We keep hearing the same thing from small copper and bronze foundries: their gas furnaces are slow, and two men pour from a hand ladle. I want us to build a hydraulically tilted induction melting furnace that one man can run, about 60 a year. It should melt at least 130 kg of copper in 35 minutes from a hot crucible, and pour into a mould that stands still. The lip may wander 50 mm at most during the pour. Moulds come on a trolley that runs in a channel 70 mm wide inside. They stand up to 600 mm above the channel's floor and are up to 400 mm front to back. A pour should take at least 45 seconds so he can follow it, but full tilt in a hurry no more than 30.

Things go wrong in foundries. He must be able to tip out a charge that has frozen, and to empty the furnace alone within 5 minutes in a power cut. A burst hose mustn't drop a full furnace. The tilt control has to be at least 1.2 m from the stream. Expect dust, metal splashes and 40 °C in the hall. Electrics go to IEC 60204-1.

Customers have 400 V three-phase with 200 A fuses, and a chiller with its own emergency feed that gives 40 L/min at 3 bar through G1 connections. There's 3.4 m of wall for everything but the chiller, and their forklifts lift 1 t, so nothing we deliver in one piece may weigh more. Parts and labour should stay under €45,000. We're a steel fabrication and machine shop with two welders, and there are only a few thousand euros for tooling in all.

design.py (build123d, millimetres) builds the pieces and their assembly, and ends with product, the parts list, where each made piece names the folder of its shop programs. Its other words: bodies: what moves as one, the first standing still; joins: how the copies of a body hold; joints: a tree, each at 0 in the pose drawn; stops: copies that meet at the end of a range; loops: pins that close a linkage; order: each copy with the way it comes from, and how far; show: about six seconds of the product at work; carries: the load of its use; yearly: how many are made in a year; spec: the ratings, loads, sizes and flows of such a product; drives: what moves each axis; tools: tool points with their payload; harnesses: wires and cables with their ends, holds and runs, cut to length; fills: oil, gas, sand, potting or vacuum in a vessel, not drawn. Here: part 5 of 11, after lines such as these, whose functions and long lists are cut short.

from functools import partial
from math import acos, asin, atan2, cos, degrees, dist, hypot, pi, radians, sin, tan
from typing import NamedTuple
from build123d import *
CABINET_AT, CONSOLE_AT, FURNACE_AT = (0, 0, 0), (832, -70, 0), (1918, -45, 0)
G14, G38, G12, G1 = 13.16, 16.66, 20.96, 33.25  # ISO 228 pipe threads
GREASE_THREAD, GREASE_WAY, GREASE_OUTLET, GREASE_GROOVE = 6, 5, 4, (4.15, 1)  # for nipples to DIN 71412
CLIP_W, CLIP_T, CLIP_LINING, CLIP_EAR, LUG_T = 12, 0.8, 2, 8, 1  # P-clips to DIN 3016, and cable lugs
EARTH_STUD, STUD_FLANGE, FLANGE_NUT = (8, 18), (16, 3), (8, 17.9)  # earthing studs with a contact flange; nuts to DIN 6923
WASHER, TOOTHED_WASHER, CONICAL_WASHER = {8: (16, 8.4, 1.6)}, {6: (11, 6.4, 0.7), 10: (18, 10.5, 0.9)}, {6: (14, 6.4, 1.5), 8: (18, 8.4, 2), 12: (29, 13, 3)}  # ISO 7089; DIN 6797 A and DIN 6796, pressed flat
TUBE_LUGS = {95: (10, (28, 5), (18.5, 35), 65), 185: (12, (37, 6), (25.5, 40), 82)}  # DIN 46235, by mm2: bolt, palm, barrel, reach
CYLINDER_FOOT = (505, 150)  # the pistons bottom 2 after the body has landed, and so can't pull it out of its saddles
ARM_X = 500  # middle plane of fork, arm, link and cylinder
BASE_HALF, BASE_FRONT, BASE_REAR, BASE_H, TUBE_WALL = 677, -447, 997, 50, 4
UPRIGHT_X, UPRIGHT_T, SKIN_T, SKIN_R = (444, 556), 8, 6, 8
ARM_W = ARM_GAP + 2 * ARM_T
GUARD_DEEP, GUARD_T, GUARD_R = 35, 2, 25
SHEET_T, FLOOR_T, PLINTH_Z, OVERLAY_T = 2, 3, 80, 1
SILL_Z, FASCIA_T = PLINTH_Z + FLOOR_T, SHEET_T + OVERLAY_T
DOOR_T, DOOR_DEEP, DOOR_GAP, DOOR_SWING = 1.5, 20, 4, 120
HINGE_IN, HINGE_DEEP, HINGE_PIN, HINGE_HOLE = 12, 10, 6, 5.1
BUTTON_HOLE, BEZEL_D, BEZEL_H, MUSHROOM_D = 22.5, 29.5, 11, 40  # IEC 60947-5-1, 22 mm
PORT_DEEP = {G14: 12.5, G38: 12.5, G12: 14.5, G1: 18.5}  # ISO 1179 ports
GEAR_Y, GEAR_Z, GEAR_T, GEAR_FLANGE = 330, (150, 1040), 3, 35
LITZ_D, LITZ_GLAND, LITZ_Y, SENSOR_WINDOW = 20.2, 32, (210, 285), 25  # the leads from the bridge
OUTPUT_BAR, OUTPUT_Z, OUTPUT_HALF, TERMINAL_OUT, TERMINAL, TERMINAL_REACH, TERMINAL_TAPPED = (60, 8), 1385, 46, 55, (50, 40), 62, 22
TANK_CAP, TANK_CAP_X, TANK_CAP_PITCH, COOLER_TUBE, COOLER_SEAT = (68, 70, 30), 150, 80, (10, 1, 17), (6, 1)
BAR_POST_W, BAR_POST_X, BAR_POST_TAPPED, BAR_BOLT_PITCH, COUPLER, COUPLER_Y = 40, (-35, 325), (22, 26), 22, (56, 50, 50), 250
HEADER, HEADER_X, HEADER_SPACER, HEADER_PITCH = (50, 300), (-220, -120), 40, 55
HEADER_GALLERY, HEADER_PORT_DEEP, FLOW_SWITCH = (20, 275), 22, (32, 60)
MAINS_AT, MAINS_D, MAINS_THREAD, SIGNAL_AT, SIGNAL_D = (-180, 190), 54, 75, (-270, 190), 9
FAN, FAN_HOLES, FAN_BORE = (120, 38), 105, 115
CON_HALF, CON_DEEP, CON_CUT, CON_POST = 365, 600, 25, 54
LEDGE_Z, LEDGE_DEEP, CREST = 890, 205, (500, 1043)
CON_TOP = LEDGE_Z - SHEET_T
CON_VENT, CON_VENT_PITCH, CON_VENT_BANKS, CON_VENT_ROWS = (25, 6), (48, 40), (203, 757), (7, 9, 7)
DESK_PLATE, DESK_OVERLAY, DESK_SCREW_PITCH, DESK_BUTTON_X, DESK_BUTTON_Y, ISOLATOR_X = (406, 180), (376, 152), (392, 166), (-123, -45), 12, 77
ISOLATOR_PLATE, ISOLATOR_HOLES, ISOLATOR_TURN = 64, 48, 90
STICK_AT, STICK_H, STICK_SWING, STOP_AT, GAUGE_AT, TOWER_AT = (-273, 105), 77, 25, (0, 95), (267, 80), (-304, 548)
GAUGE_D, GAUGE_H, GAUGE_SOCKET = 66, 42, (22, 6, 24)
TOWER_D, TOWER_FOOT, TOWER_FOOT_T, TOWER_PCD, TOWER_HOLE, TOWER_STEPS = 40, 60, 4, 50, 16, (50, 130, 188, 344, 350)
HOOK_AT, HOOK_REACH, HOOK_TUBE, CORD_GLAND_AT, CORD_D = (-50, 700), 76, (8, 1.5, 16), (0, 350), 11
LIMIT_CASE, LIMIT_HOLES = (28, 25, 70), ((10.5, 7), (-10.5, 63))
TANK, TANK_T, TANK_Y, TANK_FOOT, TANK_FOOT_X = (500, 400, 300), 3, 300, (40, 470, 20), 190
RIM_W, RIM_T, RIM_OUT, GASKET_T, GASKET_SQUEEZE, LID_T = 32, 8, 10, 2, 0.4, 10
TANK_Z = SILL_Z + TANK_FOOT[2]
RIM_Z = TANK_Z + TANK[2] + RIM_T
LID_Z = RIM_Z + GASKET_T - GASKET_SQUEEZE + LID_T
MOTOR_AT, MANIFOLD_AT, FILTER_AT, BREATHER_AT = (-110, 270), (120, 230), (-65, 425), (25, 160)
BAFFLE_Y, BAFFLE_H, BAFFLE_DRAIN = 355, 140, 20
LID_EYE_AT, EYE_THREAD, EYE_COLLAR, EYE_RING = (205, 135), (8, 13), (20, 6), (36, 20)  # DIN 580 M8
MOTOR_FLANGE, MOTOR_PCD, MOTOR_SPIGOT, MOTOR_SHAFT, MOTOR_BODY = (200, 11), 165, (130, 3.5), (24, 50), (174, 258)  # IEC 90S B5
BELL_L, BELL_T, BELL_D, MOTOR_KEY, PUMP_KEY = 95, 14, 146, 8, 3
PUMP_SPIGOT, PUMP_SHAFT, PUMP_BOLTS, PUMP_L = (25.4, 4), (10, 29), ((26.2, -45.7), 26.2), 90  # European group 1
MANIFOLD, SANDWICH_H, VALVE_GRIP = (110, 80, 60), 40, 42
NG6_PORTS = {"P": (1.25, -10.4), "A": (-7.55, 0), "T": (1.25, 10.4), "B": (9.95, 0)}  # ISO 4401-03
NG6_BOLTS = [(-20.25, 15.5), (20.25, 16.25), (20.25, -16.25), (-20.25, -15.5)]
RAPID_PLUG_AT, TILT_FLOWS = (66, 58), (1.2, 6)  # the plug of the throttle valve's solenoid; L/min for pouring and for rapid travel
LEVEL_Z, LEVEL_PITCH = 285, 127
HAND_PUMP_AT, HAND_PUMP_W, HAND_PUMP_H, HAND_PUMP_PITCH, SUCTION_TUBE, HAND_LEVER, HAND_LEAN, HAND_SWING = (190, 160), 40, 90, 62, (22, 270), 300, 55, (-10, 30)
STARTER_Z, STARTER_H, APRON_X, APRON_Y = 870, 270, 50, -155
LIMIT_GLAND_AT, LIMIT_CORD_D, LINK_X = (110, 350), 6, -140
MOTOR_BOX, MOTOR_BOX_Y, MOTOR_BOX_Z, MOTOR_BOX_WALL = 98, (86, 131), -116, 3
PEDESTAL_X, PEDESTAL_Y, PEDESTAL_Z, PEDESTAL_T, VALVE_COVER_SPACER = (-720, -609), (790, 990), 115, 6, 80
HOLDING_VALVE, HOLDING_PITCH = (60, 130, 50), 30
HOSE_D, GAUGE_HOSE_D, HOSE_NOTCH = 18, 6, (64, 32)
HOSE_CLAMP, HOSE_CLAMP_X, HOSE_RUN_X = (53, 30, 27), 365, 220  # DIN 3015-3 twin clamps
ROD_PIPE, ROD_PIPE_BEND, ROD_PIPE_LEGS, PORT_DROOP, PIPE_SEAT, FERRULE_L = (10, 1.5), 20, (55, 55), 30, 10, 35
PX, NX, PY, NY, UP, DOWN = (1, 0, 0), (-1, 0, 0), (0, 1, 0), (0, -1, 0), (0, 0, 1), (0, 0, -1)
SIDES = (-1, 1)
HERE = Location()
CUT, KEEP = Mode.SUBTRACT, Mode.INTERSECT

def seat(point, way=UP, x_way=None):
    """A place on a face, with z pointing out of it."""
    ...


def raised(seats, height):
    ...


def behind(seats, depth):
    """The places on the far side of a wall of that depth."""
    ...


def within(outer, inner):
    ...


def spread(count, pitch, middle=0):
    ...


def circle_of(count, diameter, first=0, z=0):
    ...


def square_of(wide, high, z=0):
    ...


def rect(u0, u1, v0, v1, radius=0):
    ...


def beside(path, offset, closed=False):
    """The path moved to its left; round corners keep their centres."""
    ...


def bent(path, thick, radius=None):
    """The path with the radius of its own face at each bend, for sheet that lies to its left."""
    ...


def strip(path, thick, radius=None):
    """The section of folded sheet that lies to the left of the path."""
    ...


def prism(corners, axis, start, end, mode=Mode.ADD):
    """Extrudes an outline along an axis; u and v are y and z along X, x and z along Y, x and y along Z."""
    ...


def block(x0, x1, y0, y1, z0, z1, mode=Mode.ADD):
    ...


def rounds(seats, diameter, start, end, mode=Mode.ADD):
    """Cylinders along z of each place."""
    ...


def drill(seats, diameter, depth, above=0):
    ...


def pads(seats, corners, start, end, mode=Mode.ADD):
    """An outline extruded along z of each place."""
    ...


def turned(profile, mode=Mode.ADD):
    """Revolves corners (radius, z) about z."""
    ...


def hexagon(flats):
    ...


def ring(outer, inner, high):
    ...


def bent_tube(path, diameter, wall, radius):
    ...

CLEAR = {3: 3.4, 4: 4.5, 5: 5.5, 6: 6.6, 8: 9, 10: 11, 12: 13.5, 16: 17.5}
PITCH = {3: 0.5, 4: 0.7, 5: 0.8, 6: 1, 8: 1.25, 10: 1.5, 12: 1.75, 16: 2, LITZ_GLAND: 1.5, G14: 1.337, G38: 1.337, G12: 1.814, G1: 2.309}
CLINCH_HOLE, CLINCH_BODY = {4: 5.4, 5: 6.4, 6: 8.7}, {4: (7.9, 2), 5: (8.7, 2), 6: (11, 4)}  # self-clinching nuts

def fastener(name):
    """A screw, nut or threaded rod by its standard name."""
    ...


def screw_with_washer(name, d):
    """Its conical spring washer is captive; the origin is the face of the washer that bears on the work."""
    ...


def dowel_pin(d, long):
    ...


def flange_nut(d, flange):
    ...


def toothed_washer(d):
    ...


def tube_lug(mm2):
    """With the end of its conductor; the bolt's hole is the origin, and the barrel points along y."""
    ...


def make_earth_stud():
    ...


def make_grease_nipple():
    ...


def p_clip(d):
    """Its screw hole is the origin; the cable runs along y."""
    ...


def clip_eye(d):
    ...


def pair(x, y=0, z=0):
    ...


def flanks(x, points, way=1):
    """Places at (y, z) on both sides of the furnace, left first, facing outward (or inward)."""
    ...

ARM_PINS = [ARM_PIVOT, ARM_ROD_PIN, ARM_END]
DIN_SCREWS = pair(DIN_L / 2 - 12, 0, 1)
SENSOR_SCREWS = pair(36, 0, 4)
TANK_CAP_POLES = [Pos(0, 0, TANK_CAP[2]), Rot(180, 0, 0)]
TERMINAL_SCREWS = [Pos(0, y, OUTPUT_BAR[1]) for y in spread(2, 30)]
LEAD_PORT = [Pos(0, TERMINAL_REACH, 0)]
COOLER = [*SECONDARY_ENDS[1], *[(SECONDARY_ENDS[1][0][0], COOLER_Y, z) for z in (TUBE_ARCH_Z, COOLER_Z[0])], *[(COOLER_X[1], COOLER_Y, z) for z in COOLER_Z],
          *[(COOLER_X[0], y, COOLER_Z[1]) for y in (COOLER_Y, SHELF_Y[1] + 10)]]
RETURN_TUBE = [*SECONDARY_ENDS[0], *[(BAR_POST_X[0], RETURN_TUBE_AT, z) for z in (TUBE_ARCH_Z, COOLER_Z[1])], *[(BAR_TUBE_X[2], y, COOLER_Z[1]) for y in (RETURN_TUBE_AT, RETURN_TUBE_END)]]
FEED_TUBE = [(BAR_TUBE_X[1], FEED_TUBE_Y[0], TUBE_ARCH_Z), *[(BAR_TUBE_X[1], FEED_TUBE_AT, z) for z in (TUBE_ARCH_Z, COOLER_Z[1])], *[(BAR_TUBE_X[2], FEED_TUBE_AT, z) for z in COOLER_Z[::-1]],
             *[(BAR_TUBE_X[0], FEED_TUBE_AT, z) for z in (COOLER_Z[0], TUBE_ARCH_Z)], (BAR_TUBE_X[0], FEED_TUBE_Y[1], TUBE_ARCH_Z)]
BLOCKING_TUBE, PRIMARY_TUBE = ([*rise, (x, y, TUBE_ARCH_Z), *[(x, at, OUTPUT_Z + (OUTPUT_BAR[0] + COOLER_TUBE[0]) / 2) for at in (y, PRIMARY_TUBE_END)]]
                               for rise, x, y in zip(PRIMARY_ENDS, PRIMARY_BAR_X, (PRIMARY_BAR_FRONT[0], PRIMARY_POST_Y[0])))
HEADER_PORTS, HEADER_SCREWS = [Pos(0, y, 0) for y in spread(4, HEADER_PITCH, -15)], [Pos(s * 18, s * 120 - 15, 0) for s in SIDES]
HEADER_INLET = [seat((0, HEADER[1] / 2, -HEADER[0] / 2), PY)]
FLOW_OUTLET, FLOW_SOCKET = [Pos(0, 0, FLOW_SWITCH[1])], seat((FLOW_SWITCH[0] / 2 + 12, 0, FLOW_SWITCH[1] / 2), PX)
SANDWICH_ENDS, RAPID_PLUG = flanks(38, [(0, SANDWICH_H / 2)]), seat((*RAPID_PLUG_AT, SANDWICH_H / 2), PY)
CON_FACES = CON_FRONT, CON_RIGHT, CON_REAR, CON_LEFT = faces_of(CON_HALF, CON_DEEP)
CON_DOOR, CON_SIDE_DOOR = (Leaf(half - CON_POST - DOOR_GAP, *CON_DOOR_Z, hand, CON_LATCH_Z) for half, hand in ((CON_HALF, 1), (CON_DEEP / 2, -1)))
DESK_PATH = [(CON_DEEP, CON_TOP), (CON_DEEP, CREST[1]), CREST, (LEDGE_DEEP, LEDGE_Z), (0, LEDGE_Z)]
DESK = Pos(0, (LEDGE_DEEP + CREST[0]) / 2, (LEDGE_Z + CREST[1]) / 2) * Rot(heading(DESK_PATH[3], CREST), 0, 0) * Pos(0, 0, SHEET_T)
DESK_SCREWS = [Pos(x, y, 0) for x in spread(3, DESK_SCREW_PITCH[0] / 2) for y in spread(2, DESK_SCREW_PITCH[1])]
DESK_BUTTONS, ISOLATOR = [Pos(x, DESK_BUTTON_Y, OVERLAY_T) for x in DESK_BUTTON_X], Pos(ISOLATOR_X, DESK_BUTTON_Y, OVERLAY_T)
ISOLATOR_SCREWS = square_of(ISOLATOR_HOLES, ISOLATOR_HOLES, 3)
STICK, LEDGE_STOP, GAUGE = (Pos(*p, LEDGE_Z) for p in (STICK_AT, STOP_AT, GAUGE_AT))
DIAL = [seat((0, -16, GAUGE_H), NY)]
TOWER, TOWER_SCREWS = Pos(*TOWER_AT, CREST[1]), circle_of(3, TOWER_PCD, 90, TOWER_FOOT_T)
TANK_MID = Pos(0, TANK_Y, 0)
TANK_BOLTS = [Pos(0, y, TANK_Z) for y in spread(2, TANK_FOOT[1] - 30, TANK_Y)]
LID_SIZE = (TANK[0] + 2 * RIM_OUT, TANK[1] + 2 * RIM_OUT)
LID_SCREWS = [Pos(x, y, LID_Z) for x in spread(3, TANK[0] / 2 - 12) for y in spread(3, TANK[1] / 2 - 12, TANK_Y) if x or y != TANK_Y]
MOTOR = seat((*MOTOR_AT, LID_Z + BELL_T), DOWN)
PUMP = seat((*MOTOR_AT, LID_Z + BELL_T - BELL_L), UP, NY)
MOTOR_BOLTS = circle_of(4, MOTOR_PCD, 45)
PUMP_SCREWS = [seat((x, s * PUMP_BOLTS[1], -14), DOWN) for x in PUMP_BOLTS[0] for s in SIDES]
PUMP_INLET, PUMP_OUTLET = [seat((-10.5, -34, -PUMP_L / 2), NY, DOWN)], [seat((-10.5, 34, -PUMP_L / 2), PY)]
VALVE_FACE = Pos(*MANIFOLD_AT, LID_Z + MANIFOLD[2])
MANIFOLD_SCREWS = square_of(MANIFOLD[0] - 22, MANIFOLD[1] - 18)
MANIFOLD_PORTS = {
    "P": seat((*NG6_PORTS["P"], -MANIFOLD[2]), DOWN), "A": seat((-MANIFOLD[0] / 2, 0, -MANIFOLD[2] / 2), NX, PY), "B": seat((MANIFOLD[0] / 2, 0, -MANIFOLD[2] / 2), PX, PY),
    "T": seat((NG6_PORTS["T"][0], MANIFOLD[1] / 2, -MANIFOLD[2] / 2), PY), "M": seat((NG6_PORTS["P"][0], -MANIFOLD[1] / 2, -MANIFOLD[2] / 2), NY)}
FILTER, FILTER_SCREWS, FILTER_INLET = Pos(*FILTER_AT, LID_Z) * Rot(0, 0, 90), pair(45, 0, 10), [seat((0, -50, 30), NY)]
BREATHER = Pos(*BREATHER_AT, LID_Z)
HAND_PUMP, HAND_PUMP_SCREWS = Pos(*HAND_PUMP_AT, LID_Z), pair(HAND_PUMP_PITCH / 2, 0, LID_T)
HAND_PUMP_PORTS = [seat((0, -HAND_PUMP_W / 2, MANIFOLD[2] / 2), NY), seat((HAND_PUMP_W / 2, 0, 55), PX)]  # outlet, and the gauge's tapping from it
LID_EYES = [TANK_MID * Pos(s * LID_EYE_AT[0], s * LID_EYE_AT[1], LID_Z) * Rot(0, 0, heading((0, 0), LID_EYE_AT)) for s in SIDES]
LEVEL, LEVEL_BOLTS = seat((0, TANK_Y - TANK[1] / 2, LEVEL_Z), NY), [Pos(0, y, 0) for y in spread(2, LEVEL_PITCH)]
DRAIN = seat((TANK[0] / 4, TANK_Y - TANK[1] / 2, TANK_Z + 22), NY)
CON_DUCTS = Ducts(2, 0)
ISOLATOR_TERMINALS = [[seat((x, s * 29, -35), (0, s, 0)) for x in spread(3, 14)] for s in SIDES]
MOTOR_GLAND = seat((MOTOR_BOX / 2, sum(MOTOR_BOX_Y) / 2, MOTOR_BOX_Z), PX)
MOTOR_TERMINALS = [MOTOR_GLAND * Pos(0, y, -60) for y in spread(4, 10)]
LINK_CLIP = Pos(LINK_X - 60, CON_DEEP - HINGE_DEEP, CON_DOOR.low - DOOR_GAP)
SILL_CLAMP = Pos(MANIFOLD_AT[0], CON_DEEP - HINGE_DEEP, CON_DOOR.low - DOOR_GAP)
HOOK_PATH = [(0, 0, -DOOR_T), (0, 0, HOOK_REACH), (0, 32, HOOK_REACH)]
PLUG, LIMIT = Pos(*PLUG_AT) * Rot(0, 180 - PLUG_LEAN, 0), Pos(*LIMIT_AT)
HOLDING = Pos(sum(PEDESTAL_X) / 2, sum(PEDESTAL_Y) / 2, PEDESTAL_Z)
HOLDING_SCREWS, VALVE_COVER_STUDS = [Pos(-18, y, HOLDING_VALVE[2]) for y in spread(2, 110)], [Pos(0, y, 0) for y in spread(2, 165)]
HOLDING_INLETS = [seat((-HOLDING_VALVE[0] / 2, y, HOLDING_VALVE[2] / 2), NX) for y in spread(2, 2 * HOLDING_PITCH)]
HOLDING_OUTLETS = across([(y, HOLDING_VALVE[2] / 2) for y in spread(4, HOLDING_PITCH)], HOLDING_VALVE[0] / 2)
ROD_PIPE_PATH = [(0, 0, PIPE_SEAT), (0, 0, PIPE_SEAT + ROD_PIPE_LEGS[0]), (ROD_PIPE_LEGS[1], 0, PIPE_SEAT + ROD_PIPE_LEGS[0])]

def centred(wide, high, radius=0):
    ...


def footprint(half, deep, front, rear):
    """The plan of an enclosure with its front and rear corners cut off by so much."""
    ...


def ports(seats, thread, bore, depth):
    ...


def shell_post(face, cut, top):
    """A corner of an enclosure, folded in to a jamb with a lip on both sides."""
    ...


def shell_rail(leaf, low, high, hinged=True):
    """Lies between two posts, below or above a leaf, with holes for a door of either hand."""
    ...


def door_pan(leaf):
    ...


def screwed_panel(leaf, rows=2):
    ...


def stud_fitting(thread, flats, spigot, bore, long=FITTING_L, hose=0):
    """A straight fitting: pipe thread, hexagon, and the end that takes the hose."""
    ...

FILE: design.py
def make_leak_coupler():
    """Its choke passes the leak monitor's direct current into the coil circuit, and keeps the coil's voltage off the monitor."""
    with BuildPart() as part:
        prism(centred(86, 24, 4), "Z", 0, 4)
        prism(centred(*COUPLER[:2], 4), "Z", 0, COUPLER[2])
        drill(SENSOR_SCREWS, CLEAR[4], 4)
    return part.part


def make_cooling_tube():
    return bent_tube(COOLER, *COOLER_TUBE)


def make_return_tube():
    return bent_tube(RETURN_TUBE, *COOLER_TUBE)


def make_feed_tube():
    return bent_tube(FEED_TUBE, *COOLER_TUBE)


def make_blocking_tube():
    return bent_tube(BLOCKING_TUBE, *COOLER_TUBE)


def make_primary_tube():
    return bent_tube(PRIMARY_TUBE, *COOLER_TUBE)


def make_tank_capacitor():
    with BuildPart() as part:
        prism(centred(*TANK_CAP[:2], 6), "Z", 0, TANK_CAP[2])
        drill(TANK_CAP_POLES, 8, 10)
    return part.part


def make_output_terminal():
    """Water from the cabinet joins the current here: G1/2 port on one side, G1 port for the lead on the other."""
    wide, thick = TERMINAL
    with BuildPart() as part:
        prism(rect(-wide / 2, wide / 2, -OUTPUT_BAR[0] / 2, TERMINAL_REACH + wide / 2, 5), "Z", -thick, 0)
        ports(LEAD_PORT, G1, 16, thick)
        ports(behind(LEAD_PORT, thick), G12, 16, thick)
        drill(TERMINAL_SCREWS, 8, OUTPUT_BAR[1] + TERMINAL_TAPPED)
    return part.part


def make_current_transformer():
    with BuildPart() as part:
        prism(centred(86, 24, 4), "Z", 0, 4)
        rounds([HERE], 60, 0, 30)
        drill([HERE], SENSOR_WINDOW, 0, 30)
        drill(SENSOR_SCREWS, CLEAR[4], 4)
    return part.part


def make_water_header():
    """A G1 port for the chiller and four G1/2 branches."""
    wide, long = HEADER
    with BuildPart() as part:
        prism(centred(wide, long), "Z", -wide, 0)
        drill(HEADER_INLET, G1, HEADER_PORT_DEEP)
        with Locations(*raised(HEADER_INLET, -HEADER_PORT_DEEP - 0.15 * G1)):
            Cone(0, G1 / 2, 0.3 * G1, mode=CUT)
        drill(HEADER_INLET, *HEADER_GALLERY)
        ports(HEADER_PORTS, G12, 14, wide / 2)
        drill(HEADER_SCREWS, CLEAR[6], wide)
    return part.part


def make_water_switch():
    with BuildPart() as part:
        turned([(0, -28), (4, -28), (4, -13), (G12 / 2, -13), (G12 / 2, 10), (18, 10), (18, 70, 3), (6, 70), (6, 82), (0, 82)])
        prism(hexagon(27), "Z", 0, 10)
    return part.part


def make_flow_switch():
    """The water of one branch runs through it."""
    side, high = FLOW_SWITCH
    with BuildPart() as part:
        rounds([HERE], G12, 1 - PORT_DEEP[G12], 0)
        prism(centred(side, side, 4), "Z", 0, high)
        rounds([FLOW_SOCKET], 12, -12, 0)
        ports(FLOW_OUTLET, G12, 14, high + PORT_DEEP[G12])
    return part.part


def finger_guard():
    with BuildPart() as part:
        with BuildSketch():
            for r in spread(6, -8, 29):
                Circle(r + 1)
                Circle(r - 1, mode=CUT)
            for a in (-45, 45):
                Rectangle(FAN_BORE + 2, 4, rotation=a)
        extrude(amount=1.5)
    return part.part


def make_fan_frame():
    (side, deep), guard = FAN, finger_guard()
    with BuildPart() as part:
        pads([HERE, Pos(0, 0, deep - 5)], centred(side, side, 6), 0, 5)
        rounds([HERE], side - 1, 0, deep)
        drill([HERE], FAN_BORE, 0, deep)
        add([Pos(0, 0, z) * guard for z in (0, deep - 1.5)])
        rounds([HERE], 60, 0, 4)
        rounds([HERE], 12, 0, 25)
        drill(square_of(FAN_HOLES, FAN_HOLES), 4, 0, deep)
    return part.part


def make_fan_rotor():
    with BuildPart() as part:
        rounds([HERE], 64, 5, FAN[1] - 2)
        pads([Rot(0, 0, a) * seat((0, 0, 20), PX) * Rot(0, 0, 35) for a in spread(5, 72)], centred(38, 1.5), 25, 54)
        drill([HERE], 12.1, 0, 25.05)
    return part.part


# ================================================================ pieces: hydraulic console, outside
def make_console_floor():
    with BuildPart() as part:
        prism(footprint(CON_HALF, CON_DEEP, CON_CUT, 0), "Z", PLINTH_Z, SILL_Z)
        drill(within(pair(TANK_FOOT_X), TANK_BOLTS), CLEAR[8], TANK_Z)
    return part.part


def make_console_front_post():
    return shell_post(CON_POST, CON_CUT, CON_TOP)


def make_console_rear_post():
    return shell_post(CON_POST, 0, CON_TOP)


def make_console_sill():
    with BuildPart() as part:
        add(shell_rail(CON_DOOR, SILL_Z, CON_DOOR.low - DOOR_GAP))
        drill([CON_REAR.inverse() * LINK_CLIP], CLEAR[5], SHEET_T)
        drill([CON_REAR.inverse() * SILL_CLAMP], CLINCH_HOLE[6], SHEET_T)
    return part.part


def make_console_side_sill():
    return shell_rail(CON_SIDE_DOOR, SILL_Z, CON_DOOR.low - DOOR_GAP)


def make_console_head_rail():
    return shell_rail(CON_DOOR, CON_DOOR.high + DOOR_GAP, CON_TOP)


def make_console_side_rail():
    return shell_rail(CON_SIDE_DOOR, CON_DOOR.high + DOOR_GAP, CON_TOP)


def make_desk_top():
    with BuildPart() as part:
        prism(strip(DESK_PATH, SHEET_T), "X", -CON_HALF, CON_HALF)
        prism(footprint(CON_HALF, CON_DEEP, CON_CUT, 0), "Z", CON_TOP, CREST[1], KEEP)
        pads([DESK], centred(DESK_OVERLAY[0] - 6, DESK_OVERLAY[1] - 6, 5), -3 * SHEET_T, 0, CUT)
        drill(within([DESK], DESK_SCREWS) + within([TOWER], TOWER_SCREWS), CLINCH_HOLE[4], 8)
        drill([STICK, LEDGE_STOP, GAUGE], BUTTON_HOLE, SHEET_T)
        drill([TOWER], TOWER_HOLE, SHEET_T)
    return part.part


def make_desk_cheek():
    with BuildPart() as part:
        prism([*beside(bent(DESK_PATH, SHEET_T), SHEET_T)[:3], beside(DESK_PATH, SHEET_T)[3]], "X", -SHEET_T / 2, SHEET_T / 2)
    return part.part


def desk_sheet(size, start, end):
    with BuildPart() as part:
        prism(centred(*size, 3), "Z", start, end)
        drill(DESK_BUTTONS, BUTTON_HOLE, FASCIA_T)
        drill([ISOLATOR], 12, FASCIA_T)
        drill(within([ISOLATOR], ISOLATOR_SCREWS), CLEAR[4], 10)
    return part.part


def make_desk_plate():
    with BuildPart() as part:
        add(desk_sheet(DESK_PLATE, -SHEET_T, 0))
        drill(DESK_SCREWS, CLEAR[4], SHEET_T)
    return part.part


def make_desk_overlay():
    return desk_sheet(DESK_OVERLAY, 0, OVERLAY_T)


def make_console_door():
    return door_pan(CON_DOOR)


def make_console_left_door():
    vents = [Pos(x, y, 0) for bank in CON_VENT_BANKS for y, count in zip(spread(3, CON_VENT_PITCH[1], bank), CON_VENT_ROWS) for x in spread(count, CON_VENT_PITCH[0])]
    with BuildPart() as part:
        add(door_pan(CON_SIDE_DOOR))
        pads(vents, centred(*CON_VENT, CON_VENT[1] / 2), -DOOR_T, 0, CUT)
    return part.part


def make_console_right_door():
    with BuildPart() as part:
        add(make_console_left_door())
        drill([Pos(*CORD_GLAND_AT)], 20.5, DOOR_T)
        drill([Pos(*LIMIT_GLAND_AT)], 12.5, DOOR_T)
        drill([Pos(*HOOK_AT)], HOOK_TUBE[0], DOOR_T)
    return part.part


def make_console_back():
    """The two hoses and the cable to the cabinet leave through notches."""
    with BuildPart() as part:
        add(screwed_panel(CON_DOOR, 2))
        pads([Pos(-MANIFOLD_AT[0], CON_DOOR.low, 0)], centred(HOSE_NOTCH[0], 2 * HOSE_NOTCH[1], 8), -SHEET_T, 0, CUT)
        drill([CON_REAR.inverse() * LINK_CLIP * clip_eye(SIGNAL_D)], 24, 0, HINGE_DEEP)
    return part.part


def make_cord_hook():
    return bent_tube(HOOK_PATH, *HOOK_TUBE)


def make_isolator_plate():
    with BuildPart() as part:
        prism(centred(ISOLATOR_PLATE, ISOLATOR_PLATE, 4), "Z", 0, 7)
        drill([HERE], 8.1, 0, 7)
        drill(ISOLATOR_SCREWS, CLEAR[4], 3)
        drill(ISOLATOR_SCREWS, 8.5, 0, 4)
    return part.part


def make_isolator_knob():
    with BuildPart() as part:
        turned([(0, -2), (4, -2), (4, 7.1), (29, 7.1), (28, 22, 1), (24, 22), (24, 12), (0, 12)])
        prism([(-27, 12), (27, 12), (24, 34, 4), (-24, 34, 4)], "X", -6, 6)
    return part.part


def make_isolator_body():
    with BuildPart() as part:
        prism(centred(58, 58, 4), "Z", -FASCIA_T - 50, -FASCIA_T)
        drill(ISOLATOR_SCREWS, 4, 18)
        drill(sum(ISOLATOR_TERMINALS, []), 4, 10)
    return part.part


def make_joystick_base():
    with BuildPart() as part:
        turned([(0, -16), (11, -16), (11, 0), (19, 0), (19, 8, 2), (15.05, 8), (15.05, 1), (0, 1)])
    return part.part


def make_joystick_lever():
    """With its boot."""
    with BuildPart() as part:
        turned([(0, 1.05), (15, 8.5), (15, 18, 8), (5, 34, 10), (4, 44, 10), (8, STICK_H, 2), (0, STICK_H)])
    return part.part


def make_gauge_socket():
    wide, above, below = GAUGE_SOCKET
    with BuildPart() as part:
        turned([(0, -below), (14, -below), (14, -SHEET_T), (wide / 2, -SHEET_T), (wide / 2, above), (0, above)])
        drill([HERE], G14, below, above)
    return part.part


def make_gauge_case():
    with BuildPart() as part:
        rounds(DIAL, GAUGE_D - 4, -26, 0)
        rounds(DIAL, GAUGE_D, -4, 3)
        prism(centred(14, 14), "Z", 0, 13)
        rounds([HERE], G14, 1 - PORT_DEEP[G14], 0)
        drill(DIAL, GAUGE_D - 10, 1, 3)
    return part.part


def make_gauge_dial():
    with BuildPart() as part:
        rounds(DIAL, GAUGE_D - 10, -1, 0)
        pads(within(DIAL, [Rot(0, 0, a) for a in spread(17, 270 / 16)]), rect(-0.6, 0.6, 20, 26), -0.5, 0, CUT)
    return part.part


def make_gauge_pointer():
    with BuildPart() as part:
        pads(within(DIAL, [Rot(0, 0, 135)]), [(-1.8, -8), (1.8, -8), (0.4, 24), (-0.4, 24)], 0.5, 1.5)
        rounds(DIAL, 6, 0, 2)
    return part.part


def make_tower_base():
    foot, pole, body = TOWER_STEPS[:3]
    with BuildPart() as part:
        turned([(6, 0), (TOWER_FOOT / 2, 0), (TOWER_FOOT / 2, TOWER_FOOT_T), (20, TOWER_FOOT_T), (16, foot, 3), (9, foot), (9, pole), (TOWER_D / 2 + 3, pole, 3), (TOWER_D / 2 + 3, body, 1), (6, body)])
        turned(rect(6, TOWER_HOLE / 2 - 0.3, -2 * SHEET_T, 0))  # lines the hole for the wires
        drill(TOWER_SCREWS, CLEAR[4], TOWER_FOOT_T)
    return part.part

def make_tower_lamps():
    low, high = TOWER_STEPS[2:4]
    with BuildPart() as part:
        rounds([HERE], TOWER_D, low, high)
        for z in spread(2, (high - low) / 3, (low + high) / 2):
            turned(rect(TOWER_D / 2 - 1, TOWER_D, z - 1, z + 1), CUT)
    return part.part


def make_tower_cap():
    with BuildPart() as part:
        turned([(0, TOWER_STEPS[3]), (TOWER_D / 2, TOWER_STEPS[3]), (TOWER_D / 2, TOWER_STEPS[4], 4), (0, TOWER_STEPS[4])])
    return part.part


def make_plug_nut():
    with BuildPart() as part:
        turned([(CORD_D / 2, 0), (19, 0, 4), (21, 30), (CORD_D / 2, 30)])
        drill(circle_of(12, 43, 0, 26), 5, 20)
    return part.part


def make_plug_body():
    """IEC 60309, 16 A, 400 V, five poles."""
    with BuildPart() as part:
        turned([(0, 30), (20, 30), (24, 66), (30, 74), (33, 76, 1), (33, 92, 1), (28, 92), (28, 129, 1), (25.5, 129), (25.5, 93), (0, 93)])
        rounds(circle_of(5, 26.5, 0, 93), 5, 0, 33)
        block(27, 32, -2.5, 2.5, 92, 125)
    return part.part


def make_limit_body():
    with BuildPart() as part:
        prism(centred(*LIMIT_CASE[:2], 2), "Z", 0, LIMIT_CASE[2])
        drill(behind([HERE], 0), LIMIT_CORD_D, 30)
        drill([seat((x, -LIMIT_CASE[1] / 2, z), NY) for x, z in LIMIT_HOLES], 4.2, LIMIT_CASE[1])
    return part.part


def make_limit_head():
    with BuildPart() as part:
        prism(centred(24, 24, 3), "Z", LIMIT_CASE[2], 100)
    return part.part


def make_limit_lever():
    with BuildPart() as part:
        prism(rect(-6, 6, 80, 126, 6), "Y", 12, 15)
        rounds([seat((0, 12, 122), NY)], 18, 0, 7)
    return part.part


def make_switch_tie():
    """Until the limit switch is set to the mould on site, it is tied to the hook by its upper hole"""
    (x, z), half, r = LIMIT_HOLES[1], LIMIT_CASE[1] / 2, HOOK_TUBE[0] / 2
    _, y, top = (LIMIT.inverse() * CON_RIGHT * Pos(*HOOK_AT)).position + Vector(0, r, r)
    loop = [(-half, z + 1.6), (y, z + 1.6, 8), (y, top, r), (-half, top, 8)]
    with BuildPart() as part:
        prism(beside(loop, -1, True), "X", *spread(2, 2.5, x))
        prism(loop, "X", *spread(2, 2.5, x), CUT)
    return part.part


# ================================================================ pieces: hydraulic power pack
def tank_section():
    return [(TANK_Y + s * TANK[1] / 2, TANK_Z + z) for s in SIDES for z in (TANK[2], 0)[::-s]]


def make_tank_wrap():
    with BuildPart() as part:
        prism(strip(tank_section(), TANK_T), "X", -TANK[0] / 2, TANK[0] / 2)
        drill(within([LEVEL], LEVEL_BOLTS), 10.5, TANK_T)
        drill([DRAIN], 10, TANK_T)
    return part.part


def make_tank_end():
    with BuildPart() as part:
        prism(beside(bent(tank_section(), TANK_T), TANK_T), "X", -TANK_T / 2, TANK_T / 2)
    return part.part


def make_tank_foot():
    with BuildPart() as part:
        pads([TANK_MID], centred(*TANK_FOOT[:2]), SILL_Z, TANK_Z)
        drill(TANK_BOLTS, CLEAR[8], TANK_FOOT[2])
    return part.part


def make_drain_boss():
    return ring(25, G14, 14)


def lid_layer(top, thick, holes, open_middle=True):
    with BuildPart() as part:
        pads([TANK_MID], centred(*LID_SIZE, 10), top - thick, top)
        if open_middle:
            pads([TANK_MID], centred(*(size - 2 * RIM_W for size in LID_SIZE), 10), top - thick, top, CUT)
        drill(LID_SCREWS, holes, LID_Z)
    return part.part


def make_tank_baffle():
    """Returning oil gives off its air as it flows over this weir to the strainer; the cut corners let both sides drain."""
    half, floor = TANK[0] / 2 - TANK_T, TANK_Z + TANK_T
    right = [(half - BAFFLE_DRAIN, floor), (half, floor + BAFFLE_DRAIN), (half, floor + BAFFLE_H)]
    with BuildPart() as part:
        prism(right + [(-x, z) for x, z in right[::-1]], "Y", BAFFLE_Y, BAFFLE_Y + TANK_T)
    return part.part


def make_tank_rim():
    return lid_layer(RIM_Z, RIM_T, 8)


def make_tank_gasket():
    """Nitrile-bonded cork, in its free thickness."""
    return lid_layer(RIM_Z + GASKET_T, GASKET_T, CLEAR[8])


def make_tank_lid():
    with BuildPart() as part:
        add(lid_layer(LID_Z, LID_T, CLEAR[8], False))
        drill([MOTOR], BELL_D + 2, 0, BELL_L)
        drill(within([MOTOR], MOTOR_BOLTS), 10, 0, BELL_L)
        drill([VALVE_FACE * MANIFOLD_PORTS["P"]], 32, 0, LID_T)
        drill(within([VALVE_FACE], MANIFOLD_SCREWS), 8, LID_Z)
        drill([FILTER], 66, LID_T)
        drill(within([FILTER], FILTER_SCREWS), 6, LID_Z)
        drill([BREATHER], G1, LID_T)
        drill([HAND_PUMP], SUCTION_TUBE[0] + 2, LID_T)
        drill(within([HAND_PUMP], HAND_PUMP_SCREWS), 8, LID_Z)
        drill(LID_EYES, EYE_THREAD[0], LID_T)
    return part.part


def make_level_glass():
    with BuildPart() as part:
        prism(centred(35, LEVEL_PITCH + 32, 12), "Z", 0, 22)
        prism(centred(14, LEVEL_PITCH - 30, 7), "Z", 18, 22, CUT)
        rounds(LEVEL_BOLTS, 10, -16, 0)
    return part.part


def make_breather():
    with BuildPart() as part:
        turned([(0, 1 - PORT_DEEP[G1]), (G1 / 2, 1 - PORT_DEEP[G1]), (G1 / 2, 0), (21, 0), (21, 12), (30, 12), (30, 45, 8), (0, 45)])
    return part.part


def make_return_filter():
    with BuildPart() as part:
        turned([(0, -150), (10, -150), (10, -90), (30, -90, 8), (30, 0), (39, 0), (39, 48, 3), (0, 55)])
        prism(centred(106, 22, 11), "Z", 0, 10)
        rounds(FILTER_INLET, 32, -25, 0)
        ports(FILTER_INLET, G38, 12, 56)
        drill([Pos(0, 0, 36)], 14, 200)
        drill(FILTER_SCREWS, CLEAR[6], 10)
    return part.part


def motor_box(inset=0):
    return rect(*spread(2, MOTOR_BOX - 2 * inset), *spread(2, MOTOR_BOX - 2 * inset, MOTOR_BOX_Z), 8 - inset)


def make_motor_box_lid():
    with BuildPart() as part:
        prism(motor_box(), "Y", MOTOR_BOX_Y[1], MOTOR_BOX_Y[1] + MOTOR_BOX_WALL)
    return part.part


def make_motor_case():
    (flange, thick), (wide, long) = MOTOR_FLANGE, MOTOR_BODY
    with BuildPart() as part:
        turned([(0, -long), (wide / 2, -long, 18), (wide / 2, 75 - long), (70, 75 - long), (70, -thick), (flange / 2, -thick), (flange / 2, 0), (MOTOR_SPIGOT[0] / 2, 0),
                (MOTOR_SPIGOT[0] / 2, MOTOR_SPIGOT[1]), (0, MOTOR_SPIGOT[1])])
        pads([Rot(0, 0, a) for a in spread(24, 15)], rect(68, wide / 2 - 2, -1.5, 1.5), 75 - long, -65)
        prism(motor_box(), "Y", 45, MOTOR_BOX_Y[1])
        prism(motor_box(MOTOR_BOX_WALL), "Y", *MOTOR_BOX_Y, CUT)
        pads(MOTOR_TERMINALS, rect(-30, 8, -5, 5), -16, 0)
        drill([MOTOR_GLAND], 20, MOTOR_BOX_WALL)
        drill(MOTOR_BOLTS, 12, thick)
        drill([HERE], MOTOR_SHAFT[0] + 0.06, 150, MOTOR_SPIGOT[1])
    return part.part


def key_section(d, key):
    return rect(0, d / 2 + 0.375 * key, -key / 2, key / 2)


def keyed_shaft(d, long, inside, key):
    with BuildPart() as part:
        rounds([HERE], d, 0.1 - inside, long)
        prism(key_section(d, key), "Z", long - 5 * key, long)
    return part.part


def make_motor_shaft():
    return keyed_shaft(*MOTOR_SHAFT, 150, MOTOR_KEY)


def make_pump_shaft():
    return keyed_shaft(*PUMP_SHAFT, 25, PUMP_KEY)


def make_pump_coupling():
    with BuildPart() as part:
        turned([(0, 5), (20, 5), (20, 30), (19, 30), (19, 46), (20, 46), (20, 71), (0, 71)])
        for place, (d, long), key in ((HERE, PUMP_SHAFT, PUMP_KEY), (PUMP.inverse() * MOTOR, MOTOR_SHAFT, MOTOR_KEY)):
            drill([place], d, 0, long)
            pads([place], key_section(d, key), 0, long, CUT)
    return part.part


def make_bell_housing():
    r, spigot = BELL_D / 2, MOTOR_SPIGOT[0] / 2 + 0.02
    with BuildPart() as part:
        turned([(spigot, 0), (MOTOR_FLANGE[0] / 2, 0), (MOTOR_FLANGE[0] / 2, BELL_T), (r, BELL_T), (r - 9, BELL_L), (PUMP_SPIGOT[0] / 2 + 0.02, BELL_L), (PUMP_SPIGOT[0] / 2 + 0.02, BELL_L - 4.5),
                (24, BELL_L - 4.5), (24, BELL_L - BELL_T), (r - 15, BELL_L - BELL_T), (spigot, BELL_T)])
        drill(MOTOR_BOLTS, 12, 0, BELL_T)
        drill(within([MOTOR.inverse() * PUMP], PUMP_SCREWS), 6, 30)
    return part.part


def make_pump_case():
    with BuildPart() as part:
        prism(rect(-54, 34, -34, 34, 8), "Z", -14, 0)
        prism(rect(-37.5, 16.5, -34, 34, 12), "Z", -PUMP_L, 0)
        rounds([HERE], PUMP_SPIGOT[0], 0, PUMP_SPIGOT[1])
        drill([HERE], PUMP_SHAFT[0] + 0.06, 25, PUMP_SPIGOT[1])
        drill(PUMP_SCREWS, 7, 14)
        ports(PUMP_INLET + PUMP_OUTLET, G38, 8, 34)
    return part.part


def make_strainer():
    with BuildPart() as part:
        turned([(G38 / 2, -10), (13, -10), (13, 2), (17, 2), (17, 115), (0, 115), (0, 112), (15, 112), (15, 5), (G38 / 2, 5)])
        pads([Rot(0, 0, a) for a in spread(6, 30)], centred(50, 2), 12, 105, CUT)
    return part.part


def manifold_way(name):
    """Thread, bore and depth of a port."""
    return G14 if name == "M" else G38, 8, (MANIFOLD_PORTS[name].position - Vector(*NG6_PORTS.get(name, NG6_PORTS["P"]), -MANIFOLD[2] / 2)).length


def make_manifold():
    """NG6 subplate: P from below with the gauge's branch in front, A left, B right, T behind."""
    wide, deep, high = MANIFOLD
    with BuildPart() as part:
        prism(centred(wide, deep), "Z", -high, 0)
        drill([Pos(*p) for p in NG6_PORTS.values()], 7, high / 2 + 5)
        drill([Pos(*p) for p in NG6_BOLTS], 5, 12)
        for name, port in MANIFOLD_PORTS.items():
            ports([port], *manifold_way(name))
        drill(MANIFOLD_SCREWS, CLEAR[8], high)
    return part.part


def sandwich_valve(side):
    """With its adjusting screw at that end."""
    with BuildPart() as part:
        prism(centred(76, 46), "Z", 0, SANDWICH_H)
        pads([SANDWICH_ENDS[side]], hexagon(22), 0, 35)
        rounds([SANDWICH_ENDS[side]], 10, 35, 60)
        drill([Pos(*p) for p in NG6_PORTS.values()], 7, 0, SANDWICH_H)
        drill([Pos(*p) for p in NG6_BOLTS], CLEAR[5], 0, SANDWICH_H)
    return part.part


def make_throttle_valve():
    """It meters the pouring speed, and lets the rest of the oil go at the load's pressure, not over the relief valve; its solenoid opens a bypass for rapid travel."""
    with BuildPart() as part:
        add(sandwich_valve(0))
        rounds(SANDWICH_ENDS[1:], 36, 0, 56)
        rounds(SANDWICH_ENDS[1:], 24, 56, 68)
        pads([RAPID_PLUG], centred(28, 28, 3), 8 - RAPID_PLUG_AT[1], 0)
    return part.part


def make_tilt_valve():
    ends, bolts = flanks(32.5, [(0, 24)]), [Pos(*p, VALVE_GRIP) for p in NG6_BOLTS]
    with BuildPart() as part:
        prism(centred(65, 46), "Z", 0, 48)
        rounds(ends, 45, 0, 56)
        rounds(ends, 28, 56, 74)
        pads(pair(55), centred(28, 28, 3), 35, 83.5)
        drill([Pos(*p) for p in NG6_PORTS.values()], 7, 0, 20)
        drill(bolts, CLEAR[5], VALVE_GRIP)
        drill(bolts, 9.5, 0, 6)
    return part.part


def make_hand_pump():
    """Draws through a strainer and tube of its own; its pistons and check valves are inside."""
    strainer, reach = SUCTION_TUBE
    with BuildPart() as part:
        prism(centred(HAND_PUMP_PITCH + 22, HAND_PUMP_W, 6), "Z", 0, LID_T)
        prism(centred(HAND_PUMP_W, HAND_PUMP_W), "Z", 0, HAND_PUMP_H + 15)
        prism(centred(HAND_PUMP_W, 16.2), "Z", HAND_PUMP_H - 15, HAND_PUMP_H + 15, CUT)
        rounds([seat((0, 0, HAND_PUMP_H), PY)], 10, -HAND_PUMP_W / 2, HAND_PUMP_W / 2)
        turned([(0, -reach), (strainer / 2, -reach), (strainer / 2, 40 - reach), (6, 40 - reach), (6, 0), (0, 0)])
        drill([HERE], 8, reach, 62)
        ports(HAND_PUMP_PORTS, G14, 6, HAND_PUMP_W / 2)
        drill(HAND_PUMP_SCREWS, CLEAR[8], LID_T)
    return part.part


def make_hand_lever():
    eye = [seat((0, 0, 0), PY)]
    with BuildPart() as part:
        rounds(eye, 24, -8, 8)
        turned([(0, 0), (7, 0), (7, HAND_LEVER - 100), (12, HAND_LEVER - 100), (12, HAND_LEVER, 6), (0, HAND_LEVER)])
        drill(eye, 10.1, 8, 8)
    return part.part


def make_starter_plate():
    """Cables are tied to its apron."""
    half, top, low = CON_HALF - CON_POST - 2 * SHEET_T, STARTER_H / 2, APRON_Y - 13
    with BuildPart() as part:
        prism([(-half, -top, 5), (APRON_X, -top, 5), (APRON_X, low, 5), (half, low, 5), (half, top, 5), (-half, top, 5)], "Z", -GEAR_T, 0)
        drill(DIN_SCREWS + CON_DUCTS.screws(), 5, 10)
    return part.part


# ================================================================ pieces: oil lines on the stand
def bridge(low, high, thick, holes):
    with BuildPart() as part:
        prism(strip([(PEDESTAL_Y[1], low), (PEDESTAL_Y[1], high), (PEDESTAL_Y[0], high), (PEDESTAL_Y[0], low)], thick), "X", *PEDESTAL_X)
        for seats, d in holes:
            drill(within([HOLDING], seats), d, 60, 100)
    return part.part


def make_valve_pedestal():
    return bridge(BASE_H, PEDESTAL_Z, PEDESTAL_T, [(HOLDING_SCREWS + VALVE_COVER_STUDS, 6)])


def make_valve_cover():
    return bridge(PEDESTAL_Z + 1, PEDESTAL_Z + VALVE_COVER_SPACER + SHEET_T, SHEET_T, [(VALVE_COVER_STUDS, CLEAR[6])])


def make_holding_valve():
    """Each inlet feeds two outlets, one for each cylinder."""
    wide, long, high = HOLDING_VALVE
    with BuildPart() as part:
        prism(centred(wide, long), "Z", 0, high)
        pads([Pos(5, p.position.Y, high) for p in HOLDING_INLETS], hexagon(22), 0, 24)
        ports(HOLDING_INLETS + HOLDING_OUTLETS, G38, 8, wide / 2)
        rounds([seat((0, p.position.Y, high / 2), PY) for p in HOLDING_INLETS], 10, -22, 22, CUT)
        drill(HOLDING_SCREWS, CLEAR[6], high)
    return part.part


def make_hose_clamp():
    """Its two hoses run along y."""
    wide, long, high = HOSE_CLAMP
    with BuildPart() as part:
        prism(centred(wide, long, 4), "Z", 0, high)
        drill([seat((x, 0, high / 2), PY) for x in spread(2, HOLDING_PITCH)], HOSE_D, long, long)
        drill([HERE], CLEAR[6], 0, high)
    return part.part


def make_pipe_coupling():
    with BuildPart() as part:
        add(stud_fitting(G38, 22, 16, ROD_PIPE[0] - 2 * ROD_PIPE[1], 2 * PIPE_SEAT))
        prism(hexagon(19), "Z", PIPE_SEAT + 2, PIPE_SEAT + 17)
        drill([Pos(0, 0, PIPE_SEAT)], ROD_PIPE[0], 0, 17)
    return part.part


def make_rod_pipe():
    """Carries the hose of the rod side clear of the trunnion's path."""
    return bent_tube(ROD_PIPE_PATH, *ROD_PIPE, ROD_PIPE_BEND)


def make_hose_ferrule():
    with BuildPart() as part:
        prism(hexagon(17), "Z", -PIPE_SEAT, 3)
        rounds([HERE], HOSE_D + 3, 3, FERRULE_L - PIPE_SEAT)
        drill([HERE], ROD_PIPE[0], PIPE_SEAT)
        drill([HERE], ROD_PIPE[0] - 2 * ROD_PIPE[1], 0, FERRULE_L)
    return part.part


# ================================================================ parts list
CABINET, CONSOLE, FURNACE = Pos(*CABINET_AT), Pos(*CONSOLE_AT), Pos(*FURNACE_AT)
S235, S355, DC01, C45, SS304 = "mild steel S235", "structural steel S355", "steel DC01", "steel C45", "stainless steel 304"
COPPER, G10, GRP, MICA, CASTABLE = "copper ETP", "G10 laminate", "pultruded GRP", "mica sheet", "castable refractory ceramic"
ACRYLIC, PC, CORK, OFHC, KANTHAL = "acrylic", "PC V0", "cork", "copper OFHC", "kanthal FeCrAl"
GREY, STAND_GREY, GUARD_GREY, BLUE, BLACK, WHITE = "#85888b paint", "#75797c paint", "#969da0 paint", "#7a95ee paint", "#1b1d22 paint", "#eceff5 plastic"
BRIGHT, CORE_GREY, BEIGE, YELLOW = "zinc steel", "#555a60 paint", "#d2c0a4 plastic", "#d9b526 plastic"
BRASS, ALU_SHEET, GALVANISED, RED = "brass C360", "aluminium 5052-H32", "galvanised steel DX51D", "#cf2236 plastic"
DECK_BLACK, GRAPHITE, REFRACTORY, FIBRE_BOARD = "#34363c paint", "#3b3c3f ceramic", "#d9d4c7 ceramic", "ceramic fibre board"
PIECES, MAKERS, PLACES, USES, BODIES = {}, {}, {}, {}, {"frame": []}
# Parts that serve in several places stand once in the parts list.
EARTHS = ("Body earth", "Stand earth", "Cabinet earth", "Gear earth", "Console earth", "Floor bond", "Door bond", "Output earth", "Hood earth")
COMMON = {
    "Tube cap": "Rail cap, Rest beam cap", "Pivot pin": "Arm pin, Foot pin", "Pivot bush": "Fork bush, Link bush", "Pin cap": "Arm pin cap, Foot pin cap, Lift pin cap",
    "Pin keeper": "Arm pin keeper, Foot pin keeper", "Grease nipple": "Arm pin nipple, Foot pin nipple, Lip pin nipple, Trunnion nipple, Lift pin nipple",
    "Pin cap screw": "Arm pin screw, Foot pin screw, Lift pin screw, Mains earth bolt", "Leak probe nut": "Probe nut, Probe lock nut",
    "Mould track nut": "Track nut, Track weld nut", "Spout nut": "Spout weld nut, Spout lock nut",
    "Earth stud": ", ".join(earth + " stud" for earth in EARTHS), "Earth nut": ", ".join(use + " nut" for use in (*EARTHS, "Tank")),
    "Sill and rail nut": "Hinge nut, Link clip nut",
    "Cable clip": "Floor clip, Stand clip", "Oil nipple": "Manifold nipple, Filter nipple, Holding valve nipple",
    "Hose clamp": "Console hose clamp, Stand hose clamp", "Long socket screw M6": "Flag support screw, Console hose clamp screw, Stand hose clamp screw",
    "Module and terminal screw": "Module screw, Flag ear screw, Link bar screw", "Sprung terminal screw": "Bridge terminal screw, Rectifier terminal screw",
    "Cover screw": "Output cover screw, Control plate screw, Resistor screw, Fan screw, Desk plate screw, Tower screw",
    "Socket screw M8": "Guard screw, Breaker terminal screw", "Socket screw M10": "Flange screw, Deck bolt", "Brass flange nut": "Coil nut, Core tie nut",
    "DIN rail": "Cabinet DIN rail, Console DIN rail",
    "Contactor": "Precharge contactor, Pump contactor", "Earth terminals": "Cabinet earth terminals, Console earth terminals", "Terminal row": "Cabinet terminals, Console terminals",
    "Wiring duct": "Cabinet duct, Console duct", "Wiring duct lid": "Cabinet duct lid, Console duct lid", "Tie mount": "Cabinet tie mount, Console tie mount",
    "Gland nut": "Signal gland nut, Cord gland nut", "Port plug": "Cold plate plug, Drain plug",
    "Enclosure screw": "Cap screw, Cabinet panel screw, Console panel screw, Hood screw, Output box screw, Breaker screw, Breaker plate screw, Cabinet DIN screw, Cabinet duct screw, "
                       "Console DIN screw, Console duct screw, Floor clip screw, Stand clip screw, Mains clip screw, Link clip screw, Cooler hose clip screw, Coil hose clip screw",
    "Stainless nut M12": "Yoke lock nut, Flag nut, Primary nut, Link capacitor nut", "Nut M10": "Mains earth nut, Level glass nut", "Long countersunk screw": "Lip pin screw, Lip cap screw, Bar post screw",
    "Long cover screw": "Output board screw, Lead gate screw, Touch cover screw", "Brass screw": "Current transformer screw, Leak coupler screw, Isolator screw",
    "Countersunk screw": "Cheek screw, Deck tie screw, Spout plate screw", "Brass bolt": "Spout deck bolt, Output terminal screw, Bar post bolt, Primary post bolt", "Block screw": "Header screw, Holding valve screw",
    "Plate bolt": "Gear plate screw, Lid screw, Hood earth bolt, Hand pump screw", "Socket screw M6": "Cold plate screw, Pump screw, Filter screw", "Foot bolt": "Shelf screw, Tank bolt",
    "Castor and cover screw": "Castor screw, Valve cover screw", "Panel tab": "Cabinet tab, Console tab", "Self-locking nut": "Gear carrier nut, Shelf nut",
    "Clinch nut M4": "Output cover nut, Control recess nut, Desk top nut", "Clinch nut M5": "Roof nut, Output panel nut", "Clinch nut M6": "Gear plate nut, Cabinet floor nut, Hose clamp nut"}


def standing(place):
    """The body of what is fixed at that place."""
    x, y, z = place.position - CONSOLE.position
    return "console" if abs(x) < CON_HALF + 5 and y < CON_DEEP + 5 and z < CREST[1] + 5 else "frame"


def piece(name, maker, entry, unit, places, body):
    """Lists a piece with the places of its copies in a unit. Where several bodies are named, they share the copies evenly, in order."""
    item, places = next((item for item, uses in COMMON.items() if name in uses.split(", ")), name), [unit * p for p in places]
    PIECES[item], MAKERS[item], PLACES[item] = entry, maker, PLACES.get(item, []) + places
    USES[name] = [f"{item}-{k + 1}" for k in range(len(PLACES[item]))][-len(places):]
    bodies = [body] if isinstance(body, str) else body or list(map(standing, places))
    for k, copy in enumerate(named(name)):
        BODIES.setdefault(bodies[k * len(bodies) // len(places)], []).append(copy)


def made(name, maker, material, finish, unit, places=(HERE,), body=None, **more):
    piece(name, maker, {"folder": name.lower().replace(" ", "_"), "material": material, "finish": finish, **more}, unit, places, body)


def bought(name, maker, sold_as, material, finish, grams, unit, places, body=None, **more):
    piece(name, maker, {"bought": sold_as, "material": material, "finish": finish, "grams": grams, **more}, unit, places, body)


def standard(name, size, unit, places, body=None, **more):
    piece(name, partial(fastener, size), {"bought": size, **more}, unit, places, body)


def clinch_nuts(sheet, d, unit, places):
    standard(sheet + " nut", f"CLINCH M{d}", unit, places)


def dowels(name, size, unit, places, body=None):
    piece(name, partial(dowel_pin, *size), {"bought": "ISO2338 {}x{}".format(*size)}, unit, places, body)


def grease_nipples(name, places, body=None):
    bought(name, make_grease_nipple, "conical grease nipple H1, M6 x 1", BRIGHT, BRIGHT, 3.1, FURNACE, places, body, threads=threads([HERE], GREASE_THREAD, 5.5, True))


def cable_clips(name, d, unit, places, body=None):
    bought(name, partial(p_clip, d), f"rubber-lined steel cable clip {d} x {CLIP_W} for M5, DIN 3016", BRIGHT, BRIGHT, round(3 + d / 2), unit, places, body)
    standard(name + " screw", "ISO7380 M5x10", unit, raised(places, 2 * CLIP_T), body, finish="stainless steel")


def hose_clamps(name, unit, places):
    bought(name, make_hose_clamp, f"twin clamp 2 x {HOSE_D} with cover plate, DIN 3015-3", "pp", "#2f6b4a plastic", 40, unit, places)
    standard(name + " screw", "ISO4762 M6x35", unit, raised(places, HOSE_CLAMP[2]))


def washers(name, d, unit, places, body=None):
    piece(name, partial(ring, *WASHER[d]), {"bought": f"ISO7089 M{d}", "finish": "stainless steel"}, unit, places, body)


def toothed_washers(name, d, unit, places, body=None):
    bought(name + " toothed washer", partial(toothed_washer, d), f"toothed lock washer for M{d}, DIN 6797 A", "spring steel", BRIGHT, round(d ** 3 / 800, 1), unit, places, body)


def sprung_screws(name, kind, d, long, metal, grams, unit, places, body=None):
    size = f"{kind} M{d}x{long}"
    bought(name, partial(screw_with_washer, size, d), f"screw and washer assembly M{d} x {long}, head to ISO {kind[3:]}, with captive conical spring washer, DIN 6900-5", metal, metal, grams, unit, places, body,
           threads=threads([HERE], d, long - CONICAL_WASHER[d][2], True))


def tube_lugs(name, mm2, unit, places):
    bought(name, partial(tube_lug, mm2), f"tinned tubular cable lug {mm2} mm2 for M{TUBE_LUGS[mm2][0]}, DIN 46235", "copper", "tin", mm2, unit, places)


def terminal_screws(name, unit, places):
    sprung_screws(name, "ISO4762", 6, 16, BRIGHT, 8, unit, places)


def brass_nuts(name, unit, places, body=None):
    d = FLANGE_NUT[0]
    bought(name, partial(flange_nut, *FLANGE_NUT), f"flange nut M{d}, smooth, brass, DIN 6923", "brass", "brass", 8, unit, places, body, threads=threads([Pos(0, 0, d)], d, d))


def earth_nuts(name, unit, places, body=None):
    d = FLANGE_NUT[0]
    bought(name + " nut", partial(flange_nut, *FLANGE_NUT), f"flange nut M{d}, serrated, DIN 6923", BRIGHT, BRIGHT, 7, unit, places, body, threads=threads([Pos(0, 0, d)], d, d))


def earth_studs(name, unit, places, body=None):
    """A serrated nut clamps the cable lug on the bare flange of a welded stud."""
    d, long = EARTH_STUD
    bought(name + " stud", make_earth_stud, f"earthing weld stud M{d} x {long} with contact flange, steel 4.8, copper plated", "steel", "copper", 11, unit, places, body,
           threads=threads([Pos(0, 0, long)], d, long - STUD_FLANGE[1], True))
    earth_nuts(name, unit, raised(places, STUD_FLANGE[1] + LUG_T), body)


def threads(seats, d, depth, male=False, pitch=None):
    return [{"male": male, "d": d, "pitch": pitch or PITCH[d], "from": list(s.position), "to": list((s * Pos(0, 0, -depth)).position)} for s in seats]


def copy_of(name):
    """The name that a numbered copy has in the parts list."""
    use, _, number = name.rpartition("-")
    return USES[use][int(number) - 1] if use in USES else name


def named(*names):
    """The copies of these pieces; the name of a copy stands for itself."""
    return [c for n in names for c in USES.get(n) or [copy_of(n)]]


def copies(name):
    shape = MAKERS[name]()
    return [place * shape for place in PLACES[name]]


# ---------------------------------------------------------------- stand
ARMS, LINKS, BARRELS, RODS = ([f"{side} {what}" for side in ("left", "right")] for what in ("arm", "link", "barrel", "rod"))
GUARD_X = UPRIGHT_X[1] + GUARD_DEEP
ARM_PIN_HEADS, FOOT_PIN_HEADS = flanks(ARM_X - ARM_W / 2, ARM_PINS, -1), flanks(ARM_X + ARM_W / 2, [CYLINDER_FOOT])
CYLINDER = "hydraulic cylinder 50/30 x 500, eye ends for 25 mm pins, 180 bar"
